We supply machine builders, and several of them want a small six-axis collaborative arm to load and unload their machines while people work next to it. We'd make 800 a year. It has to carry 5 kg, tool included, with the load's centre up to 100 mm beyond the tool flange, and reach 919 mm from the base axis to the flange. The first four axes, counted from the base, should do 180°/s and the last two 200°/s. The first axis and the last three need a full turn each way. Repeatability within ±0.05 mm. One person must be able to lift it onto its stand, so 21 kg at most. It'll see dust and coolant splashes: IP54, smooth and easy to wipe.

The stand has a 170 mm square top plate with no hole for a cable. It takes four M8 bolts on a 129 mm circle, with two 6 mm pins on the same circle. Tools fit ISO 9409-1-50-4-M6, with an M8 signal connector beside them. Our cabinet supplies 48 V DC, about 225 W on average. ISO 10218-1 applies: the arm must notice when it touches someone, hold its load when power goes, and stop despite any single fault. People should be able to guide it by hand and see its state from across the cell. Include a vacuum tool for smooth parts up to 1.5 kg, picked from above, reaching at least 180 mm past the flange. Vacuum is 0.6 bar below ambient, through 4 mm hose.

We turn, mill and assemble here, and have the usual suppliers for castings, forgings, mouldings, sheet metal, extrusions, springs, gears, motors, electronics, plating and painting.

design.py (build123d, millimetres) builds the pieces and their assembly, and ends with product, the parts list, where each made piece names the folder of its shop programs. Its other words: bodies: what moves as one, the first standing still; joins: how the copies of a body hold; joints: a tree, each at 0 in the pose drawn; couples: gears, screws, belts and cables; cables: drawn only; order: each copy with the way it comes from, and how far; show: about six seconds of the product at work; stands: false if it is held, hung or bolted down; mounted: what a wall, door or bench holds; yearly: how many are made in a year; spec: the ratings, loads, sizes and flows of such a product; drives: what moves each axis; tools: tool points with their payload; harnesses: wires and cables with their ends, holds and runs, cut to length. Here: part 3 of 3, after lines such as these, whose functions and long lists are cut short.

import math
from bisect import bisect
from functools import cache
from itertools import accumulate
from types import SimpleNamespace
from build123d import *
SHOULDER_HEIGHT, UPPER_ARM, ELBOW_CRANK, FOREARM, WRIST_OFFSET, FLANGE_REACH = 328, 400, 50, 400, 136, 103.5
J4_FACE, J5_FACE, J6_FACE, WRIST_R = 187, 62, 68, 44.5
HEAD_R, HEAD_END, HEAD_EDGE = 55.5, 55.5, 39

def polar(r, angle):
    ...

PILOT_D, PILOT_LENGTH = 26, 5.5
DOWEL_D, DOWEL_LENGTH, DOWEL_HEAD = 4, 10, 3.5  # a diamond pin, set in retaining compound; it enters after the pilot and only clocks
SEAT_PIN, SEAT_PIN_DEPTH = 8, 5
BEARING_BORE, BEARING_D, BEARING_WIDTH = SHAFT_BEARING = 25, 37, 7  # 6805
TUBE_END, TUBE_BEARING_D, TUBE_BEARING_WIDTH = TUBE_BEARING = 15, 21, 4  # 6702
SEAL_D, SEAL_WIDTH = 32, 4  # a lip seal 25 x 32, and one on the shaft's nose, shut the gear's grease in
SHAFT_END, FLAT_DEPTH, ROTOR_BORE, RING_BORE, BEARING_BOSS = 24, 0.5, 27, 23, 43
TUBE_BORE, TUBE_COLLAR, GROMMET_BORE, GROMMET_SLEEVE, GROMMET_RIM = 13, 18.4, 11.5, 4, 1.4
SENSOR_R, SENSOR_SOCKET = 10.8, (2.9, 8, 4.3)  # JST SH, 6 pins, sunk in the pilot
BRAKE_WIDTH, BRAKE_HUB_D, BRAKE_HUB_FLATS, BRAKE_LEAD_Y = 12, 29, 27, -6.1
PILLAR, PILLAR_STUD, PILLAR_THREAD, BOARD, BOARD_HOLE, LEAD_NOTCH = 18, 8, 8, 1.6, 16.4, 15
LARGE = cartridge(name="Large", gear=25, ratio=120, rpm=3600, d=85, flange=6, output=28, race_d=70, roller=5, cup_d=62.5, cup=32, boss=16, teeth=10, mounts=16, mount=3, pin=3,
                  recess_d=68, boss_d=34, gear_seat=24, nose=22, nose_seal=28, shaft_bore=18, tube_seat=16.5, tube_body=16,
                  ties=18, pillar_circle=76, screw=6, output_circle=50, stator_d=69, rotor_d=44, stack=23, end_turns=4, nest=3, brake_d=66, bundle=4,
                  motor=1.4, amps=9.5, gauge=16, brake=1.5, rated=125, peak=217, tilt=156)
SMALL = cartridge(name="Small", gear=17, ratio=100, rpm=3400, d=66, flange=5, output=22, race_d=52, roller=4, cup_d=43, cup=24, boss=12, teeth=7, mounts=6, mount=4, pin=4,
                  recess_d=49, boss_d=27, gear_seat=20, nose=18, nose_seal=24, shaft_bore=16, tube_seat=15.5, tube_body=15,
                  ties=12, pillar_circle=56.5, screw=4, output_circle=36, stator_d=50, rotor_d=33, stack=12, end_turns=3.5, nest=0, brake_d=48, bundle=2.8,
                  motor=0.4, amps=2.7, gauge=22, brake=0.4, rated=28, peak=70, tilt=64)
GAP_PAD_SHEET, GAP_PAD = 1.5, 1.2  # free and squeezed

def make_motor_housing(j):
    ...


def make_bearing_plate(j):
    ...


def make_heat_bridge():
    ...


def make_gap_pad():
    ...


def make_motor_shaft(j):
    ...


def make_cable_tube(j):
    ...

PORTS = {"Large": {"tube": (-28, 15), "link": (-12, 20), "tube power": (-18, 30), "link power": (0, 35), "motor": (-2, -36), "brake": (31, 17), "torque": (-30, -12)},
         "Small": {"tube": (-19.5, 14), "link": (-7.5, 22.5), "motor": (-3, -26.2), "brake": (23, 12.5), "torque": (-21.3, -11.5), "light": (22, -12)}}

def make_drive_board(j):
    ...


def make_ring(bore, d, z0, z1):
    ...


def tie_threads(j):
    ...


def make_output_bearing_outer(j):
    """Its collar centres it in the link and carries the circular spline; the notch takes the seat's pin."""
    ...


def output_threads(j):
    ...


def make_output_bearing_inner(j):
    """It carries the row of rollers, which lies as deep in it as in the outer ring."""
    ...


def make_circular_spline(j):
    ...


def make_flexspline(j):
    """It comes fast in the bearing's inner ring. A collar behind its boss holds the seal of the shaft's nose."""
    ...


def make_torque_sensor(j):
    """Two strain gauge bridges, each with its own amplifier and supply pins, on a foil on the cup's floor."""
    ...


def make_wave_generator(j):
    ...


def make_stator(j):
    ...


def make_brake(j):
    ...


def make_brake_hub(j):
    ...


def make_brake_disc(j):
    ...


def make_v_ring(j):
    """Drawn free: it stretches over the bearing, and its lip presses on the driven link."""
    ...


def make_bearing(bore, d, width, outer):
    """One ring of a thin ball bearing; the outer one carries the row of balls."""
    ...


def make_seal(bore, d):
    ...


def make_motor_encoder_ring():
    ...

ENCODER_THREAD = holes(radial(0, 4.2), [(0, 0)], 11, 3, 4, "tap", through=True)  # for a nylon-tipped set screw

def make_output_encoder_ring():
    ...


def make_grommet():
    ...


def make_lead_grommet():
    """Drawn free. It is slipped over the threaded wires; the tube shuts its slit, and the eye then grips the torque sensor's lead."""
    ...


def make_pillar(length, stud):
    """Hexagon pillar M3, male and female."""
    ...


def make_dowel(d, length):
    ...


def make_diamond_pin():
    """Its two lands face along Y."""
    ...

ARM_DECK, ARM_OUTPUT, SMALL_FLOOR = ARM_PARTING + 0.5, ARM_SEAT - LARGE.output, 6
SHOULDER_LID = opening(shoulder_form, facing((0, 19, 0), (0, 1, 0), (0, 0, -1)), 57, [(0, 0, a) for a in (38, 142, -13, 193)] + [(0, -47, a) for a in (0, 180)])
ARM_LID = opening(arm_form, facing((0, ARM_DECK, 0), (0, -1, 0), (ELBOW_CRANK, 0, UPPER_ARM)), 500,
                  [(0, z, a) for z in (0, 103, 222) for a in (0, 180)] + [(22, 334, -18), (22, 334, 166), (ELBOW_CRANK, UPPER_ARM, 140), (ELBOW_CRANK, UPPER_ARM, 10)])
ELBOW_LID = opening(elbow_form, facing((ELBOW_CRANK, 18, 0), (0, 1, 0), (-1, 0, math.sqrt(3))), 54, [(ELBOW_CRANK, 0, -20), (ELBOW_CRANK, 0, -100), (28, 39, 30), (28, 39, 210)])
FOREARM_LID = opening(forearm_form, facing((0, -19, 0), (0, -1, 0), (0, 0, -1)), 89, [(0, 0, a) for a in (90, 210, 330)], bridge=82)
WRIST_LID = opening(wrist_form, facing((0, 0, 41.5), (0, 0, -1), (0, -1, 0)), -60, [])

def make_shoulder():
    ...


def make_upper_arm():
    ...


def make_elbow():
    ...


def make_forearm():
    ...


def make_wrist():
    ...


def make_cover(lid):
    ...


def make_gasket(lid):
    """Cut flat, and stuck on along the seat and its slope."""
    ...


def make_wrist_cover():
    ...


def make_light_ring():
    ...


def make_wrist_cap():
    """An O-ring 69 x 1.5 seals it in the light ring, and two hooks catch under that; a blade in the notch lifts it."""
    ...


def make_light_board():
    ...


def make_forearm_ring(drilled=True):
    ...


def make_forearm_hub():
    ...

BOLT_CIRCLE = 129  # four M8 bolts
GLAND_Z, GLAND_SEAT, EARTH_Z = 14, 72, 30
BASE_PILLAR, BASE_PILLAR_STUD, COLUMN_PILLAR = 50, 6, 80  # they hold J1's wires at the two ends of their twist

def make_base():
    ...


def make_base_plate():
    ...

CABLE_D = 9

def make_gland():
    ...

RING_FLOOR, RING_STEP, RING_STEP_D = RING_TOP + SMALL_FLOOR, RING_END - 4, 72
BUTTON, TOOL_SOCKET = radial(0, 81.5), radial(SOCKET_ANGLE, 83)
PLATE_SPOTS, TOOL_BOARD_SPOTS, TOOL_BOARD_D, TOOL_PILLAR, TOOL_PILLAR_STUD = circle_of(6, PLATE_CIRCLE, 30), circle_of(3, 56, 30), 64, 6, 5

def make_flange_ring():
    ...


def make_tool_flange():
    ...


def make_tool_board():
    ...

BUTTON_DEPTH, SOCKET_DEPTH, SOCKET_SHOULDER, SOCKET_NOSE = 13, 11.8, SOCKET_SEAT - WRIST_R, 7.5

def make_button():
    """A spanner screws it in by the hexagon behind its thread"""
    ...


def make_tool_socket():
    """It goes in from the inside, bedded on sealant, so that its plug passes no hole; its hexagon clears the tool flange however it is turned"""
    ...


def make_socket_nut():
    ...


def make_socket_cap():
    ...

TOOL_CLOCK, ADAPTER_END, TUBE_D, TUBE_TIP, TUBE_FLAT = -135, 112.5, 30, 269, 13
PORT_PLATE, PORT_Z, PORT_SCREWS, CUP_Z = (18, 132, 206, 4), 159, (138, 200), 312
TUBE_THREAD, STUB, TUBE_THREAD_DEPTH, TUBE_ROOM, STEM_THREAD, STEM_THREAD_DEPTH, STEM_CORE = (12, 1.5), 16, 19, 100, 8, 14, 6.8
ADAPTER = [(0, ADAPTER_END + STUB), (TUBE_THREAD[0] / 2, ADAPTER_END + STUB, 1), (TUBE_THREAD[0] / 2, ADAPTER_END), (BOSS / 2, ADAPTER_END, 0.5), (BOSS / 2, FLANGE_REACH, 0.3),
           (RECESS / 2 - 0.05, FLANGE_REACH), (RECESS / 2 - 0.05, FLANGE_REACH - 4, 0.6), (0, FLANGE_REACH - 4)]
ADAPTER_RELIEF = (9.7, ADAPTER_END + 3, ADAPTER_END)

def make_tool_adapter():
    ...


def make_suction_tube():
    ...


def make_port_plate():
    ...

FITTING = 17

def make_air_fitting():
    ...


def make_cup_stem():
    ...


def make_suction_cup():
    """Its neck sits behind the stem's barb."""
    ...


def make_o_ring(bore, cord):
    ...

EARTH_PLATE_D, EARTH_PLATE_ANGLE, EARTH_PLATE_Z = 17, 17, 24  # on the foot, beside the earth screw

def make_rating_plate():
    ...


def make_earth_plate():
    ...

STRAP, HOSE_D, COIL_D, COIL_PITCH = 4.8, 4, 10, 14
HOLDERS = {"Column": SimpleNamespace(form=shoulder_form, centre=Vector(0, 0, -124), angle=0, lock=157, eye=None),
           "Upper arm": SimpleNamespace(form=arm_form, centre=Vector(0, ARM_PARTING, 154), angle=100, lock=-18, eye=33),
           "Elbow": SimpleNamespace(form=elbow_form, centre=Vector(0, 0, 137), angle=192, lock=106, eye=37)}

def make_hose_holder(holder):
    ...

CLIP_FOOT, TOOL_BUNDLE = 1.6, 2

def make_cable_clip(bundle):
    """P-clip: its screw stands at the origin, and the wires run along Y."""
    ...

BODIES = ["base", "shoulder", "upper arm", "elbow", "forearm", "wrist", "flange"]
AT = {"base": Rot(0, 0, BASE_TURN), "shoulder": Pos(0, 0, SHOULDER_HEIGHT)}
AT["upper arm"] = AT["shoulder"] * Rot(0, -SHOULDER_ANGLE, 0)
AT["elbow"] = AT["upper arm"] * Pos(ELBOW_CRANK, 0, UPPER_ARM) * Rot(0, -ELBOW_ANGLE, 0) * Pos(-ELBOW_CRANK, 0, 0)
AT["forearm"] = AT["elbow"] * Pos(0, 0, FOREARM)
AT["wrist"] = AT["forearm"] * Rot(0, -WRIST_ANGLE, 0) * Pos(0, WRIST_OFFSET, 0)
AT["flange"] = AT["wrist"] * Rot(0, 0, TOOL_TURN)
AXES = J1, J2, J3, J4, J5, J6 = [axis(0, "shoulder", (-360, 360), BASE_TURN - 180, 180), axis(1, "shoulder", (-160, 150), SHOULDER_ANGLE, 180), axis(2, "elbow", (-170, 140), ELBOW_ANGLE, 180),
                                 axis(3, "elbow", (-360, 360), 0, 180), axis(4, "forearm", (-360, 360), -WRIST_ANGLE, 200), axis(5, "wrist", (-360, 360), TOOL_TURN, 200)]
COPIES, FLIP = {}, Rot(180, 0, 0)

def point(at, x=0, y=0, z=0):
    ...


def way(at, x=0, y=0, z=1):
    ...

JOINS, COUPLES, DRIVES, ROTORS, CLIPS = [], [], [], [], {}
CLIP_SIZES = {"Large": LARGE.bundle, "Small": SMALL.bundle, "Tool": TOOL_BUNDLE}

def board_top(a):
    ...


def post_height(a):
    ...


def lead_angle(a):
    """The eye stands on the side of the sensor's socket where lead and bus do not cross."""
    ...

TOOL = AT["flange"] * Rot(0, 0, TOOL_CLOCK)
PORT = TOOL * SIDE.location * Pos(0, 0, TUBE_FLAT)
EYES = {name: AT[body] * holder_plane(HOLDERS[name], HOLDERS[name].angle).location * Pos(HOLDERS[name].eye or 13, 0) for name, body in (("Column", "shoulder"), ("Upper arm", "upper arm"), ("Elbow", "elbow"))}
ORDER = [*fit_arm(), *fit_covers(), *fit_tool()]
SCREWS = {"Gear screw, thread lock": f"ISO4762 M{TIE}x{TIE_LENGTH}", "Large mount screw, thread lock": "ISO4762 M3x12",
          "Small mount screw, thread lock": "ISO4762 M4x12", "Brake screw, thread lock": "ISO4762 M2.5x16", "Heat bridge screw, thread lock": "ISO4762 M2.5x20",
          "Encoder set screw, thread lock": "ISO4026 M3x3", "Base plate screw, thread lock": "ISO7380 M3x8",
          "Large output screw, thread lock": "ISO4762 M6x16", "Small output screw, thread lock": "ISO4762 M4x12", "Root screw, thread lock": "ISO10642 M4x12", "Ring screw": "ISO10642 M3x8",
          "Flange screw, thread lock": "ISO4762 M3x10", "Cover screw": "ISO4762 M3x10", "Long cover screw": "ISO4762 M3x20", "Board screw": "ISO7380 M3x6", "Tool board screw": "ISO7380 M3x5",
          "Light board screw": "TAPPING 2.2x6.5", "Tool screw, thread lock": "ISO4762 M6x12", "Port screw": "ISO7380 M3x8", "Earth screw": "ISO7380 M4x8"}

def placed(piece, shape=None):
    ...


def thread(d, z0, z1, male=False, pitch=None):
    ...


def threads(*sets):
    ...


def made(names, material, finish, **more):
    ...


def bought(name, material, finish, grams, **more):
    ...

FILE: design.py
def cartridge_pieces(j, grams):
    gear = f"strain wave reducer size {j.gear}, {j.ratio}:1, long cup, with two-channel torque sensor (5 V in, 0.5 to 4.5 V out, ratiometric) and crossed roller output bearing for {j.tilt} N m"
    motor = f"frameless servo motor {j.stator_d} x {j.stack}, 48 V, {j.motor} N m, {j.rpm} rpm"
    brake = f"spring-applied brake {j.brake} N m, 48 V 6 W to lift, 24 V 1.5 W to hold"
    units = {"crossed roller bearing outer ring": (gear, "steel"), "crossed roller bearing inner ring": (gear, "steel"), "circular spline": (gear, "blackened steel"), "flexspline": (gear, "steel"),
             "wave generator": (gear, "steel"), "stator": (motor, "copper"), "rotor": (motor, "blackened steel"), "brake": (brake, "zinc steel"), "brake disc": (brake, "blackened steel"),
             "brake hub": (brake, "blackened steel")}
    pieces = {f"{j.name} {name}": bought(unit, "steel", finish, g) for (name, (unit, finish)), g in zip(units.items(), grams)}
    pieces[f"{j.name} crossed roller bearing inner ring"]["threads"] = threads(output_threads(j))
    pieces[f"{j.name} crossed roller bearing outer ring"]["threads"] = threads(tie_threads(j))
    return {**pieces, f"{j.name} torque sensor": bought(gear, "FR4", "#b8762a plastic", round(j.cup_d / 25)), f"{j.name} seat pin": {"bought": f"ISO2338 {j.pin}x{SEAT_PIN}"},
            f"{j.name} nose seal": bought(f"lip seal {j.nose} x {j.nose_seal} x {SEAL_WIDTH}", "rubber NBR", "black rubber", 1.5),
            f"{j.name} V-ring": bought(f"V-ring seal {j.d} x 6.5", "rubber NBR", "black rubber", round(j.d / 14)),
            **made(f"{j.name} motor housing, {j.name} bearing plate, {j.name} cable tube", "aluminium 6061-T6", "aluminium"),
            **made(f"{j.name} motor shaft", "steel C45", "steel"), **made(f"{j.name} drive board", "FR4", "green plastic")}


def hexagon_pillar(length, stud):
    return bought(f"hexagon pillar M3 x {length}, male and female", "steel", "zinc steel", round(length / 5), threads=[thread(3, 0, -stud, True), thread(3, length, max(length - PILLAR_THREAD, 0.5))])


WHITE = "#f2f3f1"
PIECES = {
    **made("Base, Shoulder housing, Upper arm, Elbow housing, Forearm, Wrist housing", "aluminium A356", f"{WHITE} paint"),
    **made("Shoulder cover, Upper arm cover, Elbow cover, Forearm cover, Wrist cover, Wrist cap", "PC-ABS", f"{WHITE} plastic"),
    **made("Shoulder gasket, Upper arm gasket, Elbow gasket, Forearm gasket, Wrist gasket", "foam", "grey rubber"),  # self-adhesive
    **made("Light ring", "PC", "#b9b4f5 plastic"), **made("Forearm ring", "PC-ABS", "#7fb0d4 plastic"),
    **made("Forearm hub, Flange ring, Tool flange, Port plate", "aluminium 6061-T6", "aluminium"),
    **made("Heat bridge", "aluminium 6063-T6", "aluminium"), **made("Base plate", "aluminium 5052-H32", "aluminium"),
    **made("Tool adapter", "aluminium 6061-T6", "aluminium", threads=[thread(TUBE_THREAD[0], ADAPTER_RELIEF[1], ADAPTER[0][1], True, TUBE_THREAD[1])]),
    **made("Suction tube", "aluminium 6061-T6", "aluminium", threads=[thread(TUBE_THREAD[0], ADAPTER_END, ADAPTER_END + TUBE_THREAD_DEPTH, False, TUBE_THREAD[1])]),
    **made("Tool board, Light board", "FR4", "green plastic"), **made("Lead grommet", "rubber NBR", "black rubber"),
    "Rating plate": bought("self-adhesive rating plate 82 x 35, anodised", "aluminium 1050-H14", "aluminium", 2.3),
    "Earth plate": bought(f"self-adhesive round label {EARTH_PLATE_D} mm, anodised", "aluminium 1050-H14", "aluminium", 0.2),
    **cartridge_pieces(LARGE, (489, 307, 238, 91, 135, 305, 126, 225, 22, 14)), **cartridge_pieces(SMALL, (290, 125, 138, 62, 41, 95, 26, 94, 6, 14)),
    "Shaft bearing outer ring": {"bought": "BEARING 6805"}, "Shaft bearing inner ring": {"bought": "BEARING 6805"},
    **{f"Tube bearing {ring} ring": bought("ball bearing 6702 ZZ, 15 x 21 x 4", "steel", "steel", grams) for ring, grams in (("outer", 2.2), ("inner", 1.2))},
    "Shaft seal": bought("lip seal 25 x 32 x 4", "rubber NBR", "black rubber", 2),
    "Wave spring washer": bought("wave spring washer for a 37 mm bearing, two nested turns, 2.5 mm free height, 200 N at 1 mm", "spring steel", "blackened steel", 1.4),
    "Motor encoder ring": bought("magnetic encoder ring 29 mm, nonius tracks of 32 and 31 pole pairs, on a steel cup", "steel", "blackened steel", 8),
    "Output encoder ring": bought("magnetic encoder ring 29 mm, nonius tracks of 32 and 31 pole pairs, on a steel hub", "steel", "blackened steel", 12, threads=threads(ENCODER_THREAD)),
    "Thermal pad": bought(f"thermal pad 32 x 7 x {GAP_PAD_SHEET}, soft, 5 W/mK, adhesive on one side", "silicone", "#8fa3b8 plastic", 1),
    "Grommet": bought(f"sleeve grommet {GROMMET_BORE} x {TUBE_BORE}", "rubber NBR", "black rubber", 0.3),
    "Board pillar": hexagon_pillar(PILLAR, PILLAR_STUD), "Tool board pillar": hexagon_pillar(TOOL_PILLAR, TOOL_PILLAR_STUD),
    "Base pillar": hexagon_pillar(BASE_PILLAR, BASE_PILLAR_STUD), "Column pillar": hexagon_pillar(COLUMN_PILLAR, PILLAR_STUD),
    "Diamond pin": bought(f"diamond locating pin {DOWEL_D} x {DOWEL_LENGTH}, hardened", "steel", "steel", 1), "Tool dowel": {"bought": "ISO2338 6x10"},
    "Port O-ring": {"bought": "ORING 8x1"}, "Tube O-ring": {"bought": "ORING 14x1.5"}, "Hub O-ring": {"bought": "ORING 68x1"}, "Cap O-ring": {"bought": "ORING 69x1.5"},
    "Flange O-ring": {"bought": "ORING 72x1"}, "Base O-ring": {"bought": "ORING 95x2"},
    **{f"{size} cable clip": bought(f"nylon cable P-clip {d} mm", "PA6", "black plastic", 0.4) for size, d in CLIP_SIZES.items()},
    "Cable gland": bought("EMC cable gland M16, low, for 9 mm screened cable, black nickel", "brass", "blackened steel", 22, threads=[thread(16, 0, -8, True, 1.5)]),
    "Hand-guiding button": bought("sealed push button M12, 24 V 0.1 A, with leads", "steel", "blackened steel", 8, threads=[thread(12, -1.5, -8, True, 1)]),
    "Tool socket": bought("M8 panel socket for rear mounting, 8 pins, 30 V 1.5 A, with leads", "brass", "chrome", 6, threads=[thread(8, -2, SOCKET_NOSE, True, 1)]),
    "Tool socket nut": bought("sealing nut M8 x 1", "brass", "chrome", 0.7, threads=[thread(8, 2, -0.8, False, 1)]),
    "Tool socket cap": bought("screw cap M8 x 1", "brass", "chrome", 2, threads=[thread(8, 3, SOCKET_NOSE, False, 1)]),
    "Air fitting": bought("push-in fitting M5 for 4 mm hose", "brass", "chrome", 8, threads=[thread(5, 0, -3, True)]),
    "Cup stem": bought("vacuum pad stem M8", "brass", "chrome", 20, threads=[thread(8, 0, -11, True)]),
    "Suction cup": bought("flat suction cup 30 mm", "rubber NBR", "black rubber", 2),
    **{f"{name} hose holder": bought(f"cable tie with hose holder, {name.lower()} size", "PA6", "#e6e6da plastic", 14 if h.eye else 5) for name, h in HOLDERS.items()},
    **{name: {"bought": standard, "finish": "zinc steel"} for name, standard in SCREWS.items()},
}

# ---------------------------------------------------------------- wiring
# The controller's cabinet feeds three rails with one return. An outside lead earths the arm at the screw over the gland, and the gland takes the cable's screen.
#   +48V, for the bridges: 4 A mean; its breaker opens above 15 A lasting or 30 A for seconds. The stop button opens its contactor, and the brake chopper lies on the arm's side of that.
#     The controller shares this among the joints; a large one takes 11 A at full torque and speed. A 5 A fuse on the third board guards the thinner wires to J4, J5 and J6.
#   +48V_SAFE, for brakes and gate drivers only: 48 V lifts the brakes and 24 V holds them; fuse 1 A. The stop button cuts it through a safety relay, and no motor can feed it back,
#     so torque ends and the brakes close whatever the processors do. To free a person, a hold-to-run button feeds it with the contactor open, and the shorted windings damp the fall.
#   +48V_LOGIC, always on; fuse 1 A. The encoders go on counting through a stop; each board and the cabinet store the joint's turn, and no brake lifts without this rail.
# Each drive board makes 5 V, 0.3 A and twice 3.3 V from the logic rail, and 12 V, 10 mA for its gate drivers from the safe one. Its bridge feeds the motor on J3 (9.5 A large, 2.7 A small),
# and the brake hangs on J4 (0.13 A). Two channels watch the joint, each with its own processor, regulator, clock, 19-bit reader, torque bridge (J6: 5 V, 10 mA) and bus transceiver:
#   U1 reads the motor's ring and torque A, and stops the joint by its PWM and the brake's low switch Q7;
#   U13 reads the output's ring and torque B, and stops it by Q8, which takes the safe rail from gate drivers and brake.
#   They compare over a serial line, and each sends the cabinet its own counted, checksummed frames; if either is late or they differ, the cabinet opens relay and contactor.
# The sixth board feeds the light on J5 (5 V, 0.1 A). The tool board makes 24 V from the logic rail; a switched 0.6 A electronic fuse passes it to the M8 socket on J2, which has two
# self-protected outputs and four inputs. The button comes in on J3.
# What crosses a joint is fine-stranded PTFE wire without a jacket, twisted in a long lay, clamped on both sides and free of torsion with the joint at the middle of its range.
# CANH and CANL are a twisted pair of their own within it. Each bus is plugged, threaded and clamped in its cartridge on the bench; only J3 takes its bus in the arm.
HARNESSES = []
BUS_AMPS = (15, 15, 15, 5, 5, 5)  # lasting, as breaker and fuse allow
SIGNALS = [(3, "+48V_LOGIC", "orange", 0.7), (4, "CANH", "twisted pair yellow", 0.05), (5, "CANL", "twisted pair green", 0.05), (6, "+48V_SAFE", "violet", 0.5)]


def over(a, port, height, share=1):
    """A point over a socket of a drive board, or a share of the way there from the axis."""
    x, y = PORTS[a.size.name][port]
    return point(board_top(a), share * x, share * y, height)


def tube_way(a, sensor=False):
    """From over the board through the tube; the bus keeps to one side of it, and the sensor's lead to the other."""
    top, j, post = board_top(a), a.size, -a.size.tie_circle / 2
    if sensor:
        return [point(top, *p) for p in ((post + 11, -2, PILLAR - 3), (-8, 1, PILLAR - 3), (-4, 1, 9), (-4.5, -1, -15), (-3, -3.5, -45))]
    high = post_height(a)
    stops = [(post + 14, -13, high + 5), (-5, -7, high + 4), (0, -2, high - 8), *[(1, -1, 10)] * (a is J1), (2, 2, -45)]
    return [*(point(top, *p) for p in stops), point(a.output, *polar(-1.5, lead_angle(a)), j.tube_front + 2)]


def plug(a, ref, **more):
    return {"board": a.board, "ref": ref, **more}


def bus_ends(name, a, port, **more):
    signal, power = ("J1", "J7") if port == "tube" else ("J2", "J8")
    keyed = "by their length; the two are wired alike"
    return {name: plug(a, signal, keyed=keyed, **more), f"{name} power": plug(a, power, keyed=keyed, **more)}


def bus_wires(k):
    start, end, gauge, plus = ("from power", "to power", 16, 2) if k < 3 else ("from", "to", 22, 1)
    power = [[net, f"{start}.{pin}", f"{end}.{pin}", f"AWG{gauge} PTFE flex {colour}", BUS_AMPS[k]] for pin, net, colour in ((plus, "+48V_WRIST>+48V" if k == 3 else "+48V", "red"), (3 - plus, "GND", "black"))]
    return power + [[net, f"from.{pin - 2 * (k == 0)}", f"to.{pin}", f"AWG26 PTFE flex {colour}", amps] for pin, net, colour, amps in SIGNALS]


def bus(k, after, ends, *runs, wires=None, holds=None):
    """From the board of joint k to the next."""
    stops = [stop for run in runs for stop in run if isinstance(stop, str)]
    HARNESSES.append({"name": f"Bus {k}", "after": after, "ends": {name: end for name, end in ends.items() if name in stops},
                      "holds": {name: hold for name, hold in {**CLIPS, **(holds or {})}.items() if name in stops}, "runs": [{"via": run, "cover": "twisted"} for run in runs], "wires": wires or bus_wires(k)})


def tails(a, name):
    """From the clip over a board to its sockets."""
    clip = f"{a.name} clip"
    signal, power = (80, 86) if a is J1 else (20, 39)
    return [[clip, signal, name], [clip, power, f"{name} power"]] if a.size is LARGE else [[clip, 18, name]]


def post_tie(a, off, angle):
    top = board_top(a) * Pos(a.size.pillar_spots[0])
    return {"tie": a.post, "at": point(top, *polar(off, angle), 10), "along": way(top)}

def wire_joint(a):
    j, top, large = a.size, board_top(a), a.size is LARGE
    x, y = PORTS[j.name]["motor"]
    HARNESSES.append({"name": f"{a.name} motor", "after": a.board,
                      "ends": {"motor": {"on": a.stator, "by": "lead", "at": point(a.fixed, j.lead_r, 0, j.back + 0.3), "out": way(top), "row": way(top, 0, 1, 0), "pitch": 2.95 if large else 2.5}, "drive": plug(a, "J3")},
                      "runs": [{"via": ["motor", 100 if large else 90, point(top, j.lead_r, 0, 6), point(top, 0.6 * j.lead_r, 0.55 * y, 27), "drive"], "cover": "twisted"}],
                      "wires": [[net, f"motor.{k}", f"drive.{k}", f"AWG{j.gauge} PTFE {colour}", j.amps] for k, net, colour in ((1, "W", "blue"), (2, "V", "white"), (3, "U", "brown"))]})
    HARNESSES.append({"name": f"{a.name} brake", "after": a.board,
                      "ends": {"brake": {"on": a.brake, "by": "lead", "at": point(a.fixed, j.lead_r, BRAKE_LEAD_Y, j.back - 9), "out": way(top), "row": way(top, 1, 0, 0), "pitch": 1.4}, "drive": plug(a, "J4")},
                      "runs": [["brake", 34 if large else 30, point(top, j.lead_r, -BRAKE_LEAD_Y, 6), "drive"]],
                      "wires": [[net, f"brake.{k}", f"drive.{k}", f"AWG28 silicone {colour}", 0.13] for k, net, colour in ((1, "+48V_BRAKE", "red"), (2, "BRAKE", "grey"))]})
    leads = [("+5V", "red"), ("TORQUE_A", "white"), ("GND", "black"), ("+5V", "orange"), ("TORQUE_B", "blue"), ("GND", "grey")]
    HARNESSES.append({"name": f"{a.name} torque", "after": a.grommet, "holds": {"tie": post_tie(a, 3.9, -60), "eye": a.eye},
                      "ends": {"sensor": {"on": a.sensor, "by": "JST SH 6", "at": point(a.output, SENSOR_R, 0, j.output + PILOT_LENGTH), "out": way(a.output), "row": way(a.output, 0, 1, 0)},
                               "drive": plug(a, "J6")},
                      "runs": [{"via": via, "cover": "twisted"} for via in (["tie", 176 if large else 145, *tube_way(a, sensor=True), "eye"], ["eye", 22, "sensor"], ["tie", 18, "drive"])],
                      "wires": [[net, f"sensor.{k}", f"drive.{k}", f"AWG30 PTFE flex {colour}", 0.01] for k, (net, colour) in enumerate(leads, 1)]})


def wire_base():
    """The cabinet's cable ends in two plugs over the base's plate, where it can be changed."""
    base = AT["base"]

    def inline(side):
        return {name: {"by": kind, "at": point(base, 5, y, 22), "out": way(base, side, 0, 0), "row": way(base, 0, 1, 0), "body": "base", "mates": f"{'Bus 0' if side > 0 else 'Supply'}.{name}",
                       "fitted_in_place": side > 0, "after": CLIPS["base clip"]["by"]} for name, kind, y in (("from power", "XT30", 34), ("from", "Nano-Fit 2x2", 20))}

    cores = [[net, str(k + 1), str(k + 1), size.split()[-1] + " 0.25 mm2" * (k > 1), amps] for k, (net, _, _, size, amps) in enumerate(bus_wires(0))]
    HARNESSES.append({"name": "Supply", "after": CLIPS["base clip"]["by"],
                      "ends": {"cabinet": {"by": "open", "at": point(base, 230, -70, CABLE_D / 2 + 0.2), "out": way(base, -0.6, 0.8, 0)},
                               "strip": {"by": "strip", "at": point(base, 56, 0, GLAND_Z), "along": way(base, -1, 0, 0)}, **inline(1)},
                      "holds": {"gland": {"by": "Cable gland-1", "at": point(base, GLAND_SEAT + 2, 0, GLAND_Z), "along": way(base, -1, 0, 0)}},
                      "runs": [["cabinet", 185, "gland", 18, "strip"], ["strip", 60, "from power"], {"via": ["strip", 55, "from"], "cover": "twisted"}],
                      "cables": [{"kind": "6x1.3 screened PTFE robot cable with a twisted pair", "d": CABLE_D, "from": "cabinet", "to": "strip", "cores": cores}],
                      "wires": [[net, f"strip.{k + 1}", end, f"{0.25 if k > 1 else 1.3} mm2 PTFE {size.partition('flex ')[2]}", amps] for k, (net, end, _, size, amps) in enumerate(bus_wires(0))]})
    bus(0, J1.grommet, {**inline(-1), **bus_ends("to", J1, "tube")}, ["J1 clip", 330, *tube_way(J1), point(base, 0, -3, 38), point(base, -7, -13, 22), "base clip"],
        ["base clip", 42, "from power"], ["base clip", 30, "from"], *tails(J1, "to"))


def wire_arm():
    _, shoulder, arm, elbow, fore, wrist, flange = (AT[b] for b in BODIES)
    fork = {"fork": {"at": point(shoulder, 20, 30, -62), "along": way(shoulder, 0, 0.6, 0.8)}}
    bus(1, "@J2 cartridge", {**bus_ends("from", J1, "link", after=J1.board), **bus_ends("to", J2, "link")},
        *([end, length, "fork"] for end, length in (("from", 70), ("from power", 70), ("to", 65), ("to power", 80))), holds=fork)
    bus(2, J2.grommet, {**bus_ends("from", J2, "tube"), **bus_ends("to", J3, "tube", after="@elbow")}, *tails(J2, "from"), *tails(J3, "to"),
        ["J2 clip", 360, *tube_way(J2), point(arm, 0, ARM_DECK - 24, 30), "lower clip", 92, "upper clip", 375, point(arm, ELBOW_CRANK - 12, ARM_DECK - 24, UPPER_ARM - 28), *tube_way(J3)[::-1], "J3 clip"])
    bus(3, "@J4 cartridge", {**bus_ends("from", J3, "link"), **bus_ends("to", J4, "link")}, ["from", 90, point(elbow, 16, 38, 12), point(elbow, 15, 26, 48), "to"])
    bus(4, J4.grommet, {**bus_ends("from", J4, "tube"), **bus_ends("to", J5, "link", after="@forearm")}, *tails(J4, "from"),
        ["J4 clip", 295, *tube_way(J4), point(fore, 0, -4, -140), "forearm clip", 115, point(fore, 16, -44, -34), "to"])
    bus(5, J5.grommet, {**bus_ends("from", J5, "tube"), **bus_ends("to", J6, "link", after="@J6 cartridge")}, *tails(J5, "from"),
        ["J5 clip", 225, *tube_way(J5), point(wrist, 0, -39, -16), "tie", 60, point(wrist, 4, -27, -64), "to"], holds={"tie": {**post_tie(J6, 4.3, 180), "after": "@J6 cartridge"}})
    bus(6, J6.grommet, {**bus_ends("from", J6, "tube"), "to": {"board": "Tool board-1", "ref": "J1", "after": "Tool board-1"}}, *tails(J6, "from"),
        ["J6 clip", 210, *tube_way(J6), point(flange, 5, -4, RING_FLOOR + 16), point(flange, 11, -14, RING_FLOOR + 17), "flange clip", 38, "to"],
        wires=[[net, f"from.{pin}", f"to.{pin - 1}", f"AWG26 PTFE flex {colour}", min(amps, 0.4)] for pin, net, colour, amps in ((2, "GND", "black", 0.4), *SIGNALS[:3])])
    HARNESSES.append({"name": "Light", "after": "Wrist gasket-1", "ends": {"drive": plug(J6, "J5"), "light": {"board": "Light board-1", "ref": "J1"}},
                      "runs": [["drive", 110, over(J6, "light", 14, 0.8), point(board_top(J6), 24, 8, 28), point(board_top(J6), 12, 10, 30), "light"]],
                      "wires": [[net, f"drive.{k}", f"light.{k}", f"AWG28 silicone {colour}", 0.1] for k, net, colour in ((1, "+5V", "orange"), (2, "GND", "black"), (3, "LIGHT", "blue"))]})
    for name, plane, depth, ref, leads in (("Hand-guiding button", BUTTON, BUTTON_DEPTH, "J3", "BUTTON white, GND black"),
                                           ("Tool socket", TOOL_SOCKET, SOCKET_DEPTH, "J2", "AI0 white, AI1 brown, DI0 green, DI1 yellow, +24V_TOOL grey, DO0 pink, DO1 blue, GND red")):
        at = flange * plane.location
        HARNESSES.append({"name": name, "after": "Hand-guiding button-1", "runs": [["part", 36, "board"]],
                          "ends": {"part": {"on": f"{name}-1", "by": "lead", "at": point(at, z=WRIST_R - depth), "out": way(at, z=-1), "row": way(at, 0, 1, 0), "pitch": 0.8}, "board": {"board": "Tool board-1", "ref": ref}},
                          "wires": [[net, f"part.{k}", f"board.{k}", f"AWG30 silicone {colour}", 0.5 if ref == "J2" and k > 4 else 0.01] for k, (net, colour) in enumerate(map(str.split, leads.split(", ")), 1)]})


for joint in AXES:
    wire_joint(joint)
wire_base()
wire_arm()


def coil(start, end, *bodies):
    """Points of a stretch of recoil hose, shared out among the bodies that it spans."""
    frame = Plane(start, z_dir=end - start).location
    count = 3 * round((end - start).length / COIL_PITCH)
    rise = (end - start).length / count
    return [[bodies[k * len(bodies) // count], point(frame, *polar(COIL_D / 2, 120 * k), rise * k), way(frame, *polar(COIL_D * math.pi / 3, 120 * k + 90), rise)] for k in range(2, count - 1)]


def air_hose():
    """From the tool's fitting through the eyes on elbow and upper arm, over the shoulder and down the column."""
    def eye(name, z):
        return (EYES[name] * Pos(0, 0, z)).position

    def threaded(name):
        return [[name.lower(), point(EYES[name], z=z), way(EYES[name], z=-1)] for z in (8, -8)]

    fitting, head = PORT * Pos(PORT_Z, 0, PORT_PLATE[3] + FITTING), AT["shoulder"]
    tail, crown = fitting.position + Vector(55, -25, 42), Vector(25, -20, SHOULDER_HEIGHT + HEAD_R + COIL_D)
    return [{"d": HOSE_D, "finish": "#4f86d9 plastic",
             "through": [["flange", point(fitting), way(fitting)], ["flange", point(Pos(tail), -32, -6, -26), [0.8, 0, 0.6]],
                         *coil(tail, eye("Elbow", 12), "elbow"), *threaded("Elbow"), *coil(eye("Elbow", -16), eye("Upper arm", 16), "elbow", "upper arm"), *threaded("Upper arm"),
                         *coil(eye("Upper arm", -16), crown, "upper arm", "shoulder"), ["shoulder", point(head, 52, -14, 46), [0.7, 0, -0.7]], ["shoulder", point(head, 68, -8), [0, 0, -1]],
                         *coil((head * Pos(68, -8, -4)).position, eye("Column", 12), "shoulder"), ["shoulder", point(EYES["Column"]), [0, 0, -1]],
                         ["shoulder", [90, 0, 92], [0.45, 0, -0.9]], ["shoulder", [125, 0, 48], [0.7, 0, -0.7]]]}]


if __name__ == "__main__":
    assembly = Compound(children=[
        *placed("Base", make_base()),  # Base
        *placed("Base plate", make_base_plate()),  # Base plate
        *placed("Shoulder housing", make_shoulder()),  # Shoulder housing
        *placed("Upper arm", make_upper_arm()),  # Upper arm
        *placed("Elbow housing", make_elbow()),  # Elbow housing
        *placed("Forearm", make_forearm()),  # Forearm
        *placed("Wrist housing", make_wrist()),  # Wrist housing
        *placed("Shoulder cover", make_cover(SHOULDER_LID)),  # Shoulder cover
        *placed("Upper arm cover", make_cover(ARM_LID)),  # Upper arm cover
        *placed("Elbow cover", make_cover(ELBOW_LID)),  # Elbow cover
        *placed("Forearm cover", make_cover(FOREARM_LID)),  # Forearm cover
        *placed("Wrist cover", make_wrist_cover()),  # Wrist cover
        *placed("Shoulder gasket", make_gasket(SHOULDER_LID)),  # Shoulder gasket
        *placed("Upper arm gasket", make_gasket(ARM_LID)),  # Upper arm gasket
        *placed("Elbow gasket", make_gasket(ELBOW_LID)),  # Elbow gasket
        *placed("Forearm gasket", make_gasket(FOREARM_LID)),  # Forearm gasket
        *placed("Wrist gasket", make_gasket(WRIST_LID)),  # Wrist gasket
        *placed("Light ring", make_light_ring()),  # Light ring
        *placed("Wrist cap", make_wrist_cap()),  # Wrist cap
        *placed("Light board", make_light_board()),  # Light board
        *placed("Forearm ring", make_forearm_ring()),  # Forearm ring
        *placed("Forearm hub", make_forearm_hub()),  # Forearm hub
        *placed("Flange ring", make_flange_ring()),  # Flange ring
        *placed("Tool flange", make_tool_flange()),  # Tool flange
        *placed("Tool board", make_tool_board()),  # Tool board
        *placed("Tool socket", make_tool_socket()),  # Tool socket
        *placed("Tool socket nut", make_socket_nut()),  # Tool socket nut
        *placed("Tool socket cap", make_socket_cap()),  # Tool socket cap
        *placed("Tool adapter", make_tool_adapter()),  # Tool adapter
        *placed("Suction tube", make_suction_tube()),  # Suction tube
        *placed("Port plate", make_port_plate()),  # Port plate
        *placed("Air fitting", make_air_fitting()),  # Air fitting
        *placed("Cup stem", make_cup_stem()),  # Cup stem
        *placed("Suction cup", make_suction_cup()),  # Suction cup
        *placed("Large cable clip", make_cable_clip(LARGE.bundle)),  # Large cable clip
        *placed("Small cable clip", make_cable_clip(SMALL.bundle)),  # Small cable clip
        *placed("Tool cable clip", make_cable_clip(TOOL_BUNDLE)),  # Tool cable clip
        *placed("Heat bridge", make_heat_bridge()),  # Heat bridge
        *placed("Thermal pad", make_gap_pad()),  # Thermal pad
        *placed("Motor encoder ring", make_motor_encoder_ring()),  # Motor encoder ring
        *placed("Grommet", make_grommet()),  # Grommet
        *placed("Lead grommet", make_lead_grommet()),  # Lead grommet
        *placed("Rating plate", make_rating_plate()),  # Rating plate
        *placed("Earth plate", make_earth_plate()),  # Earth plate
        *placed("Large motor housing", make_motor_housing(LARGE)),  # Large motor housing
        *placed("Large bearing plate", make_bearing_plate(LARGE)),  # Large bearing plate
        *placed("Large motor shaft", make_motor_shaft(LARGE)),  # Large motor shaft
        *placed("Large cable tube", make_cable_tube(LARGE)),  # Large cable tube
        *placed("Large drive board", make_drive_board(LARGE)),  # Large drive board
        *placed("Large circular spline", make_circular_spline(LARGE)),  # Large circular spline
        *placed("Large flexspline", make_flexspline(LARGE)),  # Large flexspline
        *placed("Large wave generator", make_wave_generator(LARGE)),  # Large wave generator
        *placed("Large stator", make_stator(LARGE)),  # Large stator
        *placed("Large brake", make_brake(LARGE)),  # Large brake
        *placed("Large brake disc", make_brake_disc(LARGE)),  # Large brake disc
        *placed("Large brake hub", make_brake_hub(LARGE)),  # Large brake hub
        *placed("Large torque sensor", make_torque_sensor(LARGE)),  # Large torque sensor
        *placed("Large seat pin", make_dowel(LARGE.pin, SEAT_PIN)),  # Large seat pin
        *placed("Large V-ring", make_v_ring(LARGE)),  # Large V-ring
        *placed("Large crossed roller bearing outer ring", make_output_bearing_outer(LARGE)),  # Large crossed roller bearing outer ring
        *placed("Large crossed roller bearing inner ring", make_output_bearing_inner(LARGE)),  # Large crossed roller bearing inner ring
        *placed("Large rotor", make_ring(ROTOR_BORE, LARGE.rotor_d, LARGE.stack_rear, LARGE.stack_front)),  # Large rotor
        *placed("Small motor housing", make_motor_housing(SMALL)),  # Small motor housing
        *placed("Small bearing plate", make_bearing_plate(SMALL)),  # Small bearing plate
        *placed("Small motor shaft", make_motor_shaft(SMALL)),  # Small motor shaft
        *placed("Small cable tube", make_cable_tube(SMALL)),  # Small cable tube
        *placed("Small drive board", make_drive_board(SMALL)),  # Small drive board
        *placed("Small circular spline", make_circular_spline(SMALL)),  # Small circular spline
        *placed("Small flexspline", make_flexspline(SMALL)),  # Small flexspline
        *placed("Small wave generator", make_wave_generator(SMALL)),  # Small wave generator
        *placed("Small stator", make_stator(SMALL)),  # Small stator
        *placed("Small brake", make_brake(SMALL)),  # Small brake
        *placed("Small brake disc", make_brake_disc(SMALL)),  # Small brake disc
        *placed("Small brake hub", make_brake_hub(SMALL)),  # Small brake hub
        *placed("Small torque sensor", make_torque_sensor(SMALL)),  # Small torque sensor
        *placed("Small seat pin", make_dowel(SMALL.pin, SEAT_PIN)),  # Small seat pin
        *placed("Small V-ring", make_v_ring(SMALL)),  # Small V-ring
        *placed("Small crossed roller bearing outer ring", make_output_bearing_outer(SMALL)),  # Small crossed roller bearing outer ring
        *placed("Small crossed roller bearing inner ring", make_output_bearing_inner(SMALL)),  # Small crossed roller bearing inner ring
        *placed("Small rotor", make_ring(ROTOR_BORE, SMALL.rotor_d, SMALL.stack_rear, SMALL.stack_front)),  # Small rotor
        *placed("Shaft bearing outer ring", make_bearing(*SHAFT_BEARING, outer=True)),  # Shaft bearing outer ring
        *placed("Shaft bearing inner ring", make_bearing(*SHAFT_BEARING, outer=False)),  # Shaft bearing inner ring
        *placed("Tube bearing outer ring", make_bearing(*TUBE_BEARING, outer=True)),  # Tube bearing outer ring
        *placed("Tube bearing inner ring", make_bearing(*TUBE_BEARING, outer=False)),  # Tube bearing inner ring
        *placed("Shaft seal", make_seal(BEARING_BORE, SEAL_D)),  # Shaft seal
        *placed("Large nose seal", make_seal(LARGE.nose, LARGE.nose_seal)),  # Large nose seal
        *placed("Small nose seal", make_seal(SMALL.nose, SMALL.nose_seal)),  # Small nose seal
        *placed("Wave spring washer", make_ring(33, BEARING_D - 0.4, 0, 1)),  # Wave spring washer
        *placed("Output encoder ring", make_output_encoder_ring()),  # Output encoder ring
        *placed("Board pillar", make_pillar(PILLAR, PILLAR_STUD)),  # Board pillar
        *placed("Tool board pillar", make_pillar(TOOL_PILLAR, TOOL_PILLAR_STUD)),  # Tool board pillar
        *placed("Base pillar", make_pillar(BASE_PILLAR, BASE_PILLAR_STUD)),  # Base pillar
        *placed("Column pillar", make_pillar(COLUMN_PILLAR, PILLAR_STUD)),  # Column pillar
        *placed("Diamond pin", make_diamond_pin()),  # Diamond pin
        *placed("Tool dowel", make_dowel(6, 10)),  # Tool dowel
        *placed("Port O-ring", make_o_ring(8, 1)),  # Port O-ring
        *placed("Tube O-ring", make_o_ring(14, 1.5)),  # Tube O-ring
        *placed("Hub O-ring", make_o_ring(68, 1)),  # Hub O-ring
        *placed("Cap O-ring", make_o_ring(69, 1.5)),  # Cap O-ring
        *placed("Flange O-ring", make_o_ring(72, 1)),  # Flange O-ring
        *placed("Base O-ring", make_o_ring(95, 2)),  # Base O-ring
        *placed("Cable gland", make_gland()),  # Cable gland
        *placed("Hand-guiding button", make_button()),  # Hand-guiding button
        *placed("Column hose holder", make_hose_holder(HOLDERS["Column"])),  # Column hose holder
        *placed("Upper arm hose holder", make_hose_holder(HOLDERS["Upper arm"])),  # Upper arm hose holder
        *placed("Elbow hose holder", make_hose_holder(HOLDERS["Elbow"])),  # Elbow hose holder
        *placed("Gear screw, thread lock"),  # Gear screw, thread lock
        *placed("Large mount screw, thread lock"),  # Large mount screw, thread lock
        *placed("Small mount screw, thread lock"),  # Small mount screw, thread lock
        *placed("Brake screw, thread lock"),  # Brake screw, thread lock
        *placed("Heat bridge screw, thread lock"),  # Heat bridge screw, thread lock
        *placed("Encoder set screw, thread lock"),  # Encoder set screw, thread lock
        *placed("Base plate screw, thread lock"),  # Base plate screw, thread lock
        *placed("Large output screw, thread lock"),  # Large output screw, thread lock
        *placed("Small output screw, thread lock"),  # Small output screw, thread lock
        *placed("Root screw, thread lock"),  # Root screw, thread lock
        *placed("Ring screw"),  # Ring screw
        *placed("Flange screw, thread lock"),  # Flange screw, thread lock
        *placed("Cover screw"),  # Cover screw
        *placed("Long cover screw"),  # Long cover screw
        *placed("Board screw"),  # Board screw
        *placed("Tool board screw"),  # Tool board screw
        *placed("Light board screw"),  # Light board screw
        *placed("Tool screw, thread lock"),  # Tool screw, thread lock
        *placed("Port screw"),  # Port screw
        *placed("Earth screw"),  # Earth screw
    ])

product = {
    "name": "Six-axis collaborative robot arm, 5 kg, with suction tool",
    "yearly": 800,
    "pieces": PIECES,
    "bodies": {body: [f"{piece}-{k + 1}" for piece, copies in COPIES.items() for k, (b, _) in enumerate(copies) if b == body] for body in BODIES + [r["name"] for r in ROTORS]},
    "joins": JOINS,
    "joints": [*({"name": a.name, "type": "hinge", "on": a.on, "moves": a.moves, "at": point(a.fixed, z=a.size.race), "axis": way(a.fixed), "range": a.range} for a in AXES), *ROTORS],
    "couples": COUPLES,
    "drives": DRIVES,
    "tools": [{"on": "Tool flange-1", "at": point(AT["flange"], z=FLANGE_REACH), "payload_kg": 5}],
    "harnesses": HARNESSES,
    "cables": air_hose(),
    "order": ORDER,
    "show": [{"move": {"J2": 2, "J3": 0.5, "J5": 2.5}, "seconds": 0.5},
             {"move": {"J2": -28, "J3": 22, "J5": -6}, "seconds": 1},
             {"move": {"J1": 80, "J2": -55, "J3": 10, "J4": 35, "J5": 15, "J6": 60}, "seconds": 1.4},
             {"move": {"J1": 150, "J2": -20, "J3": 38, "J4": 0, "J5": 18, "J6": 90}, "seconds": 1.4},
             {"move": {"J1": 60, "J2": -60, "J3": -25, "J4": -30, "J5": -20, "J6": 0}, "seconds": 1.2},
             {"move": {"J1": -215, "J2": -25, "J3": 30, "J4": 0, "J5": 5, "J6": -45}, "seconds": 2.4},
             {"move": {"J1": 0, "J2": 0, "J3": 0, "J5": 0, "J6": 0}, "seconds": 2}],
    "stands": False,
    "mounted": ["Base-1"],
    "spec": {"grams": 19000, "volts": 48, "watts": 225, "ip": 54, "mates": [["Tool flange-1", "PCD 50"], ["Base-1", f"PCD {BOLT_CIRCLE}"]],
             "flows": [{"of": "air", "bar": 0.6, "in": point(TOOL, z=CUP_Z - 7), "out": point(PORT, PORT_Z, 0, PORT_PLATE[3] + FITTING - 2), "bore": 2.5}]},  # 0.6 bar below the room's pressure
}
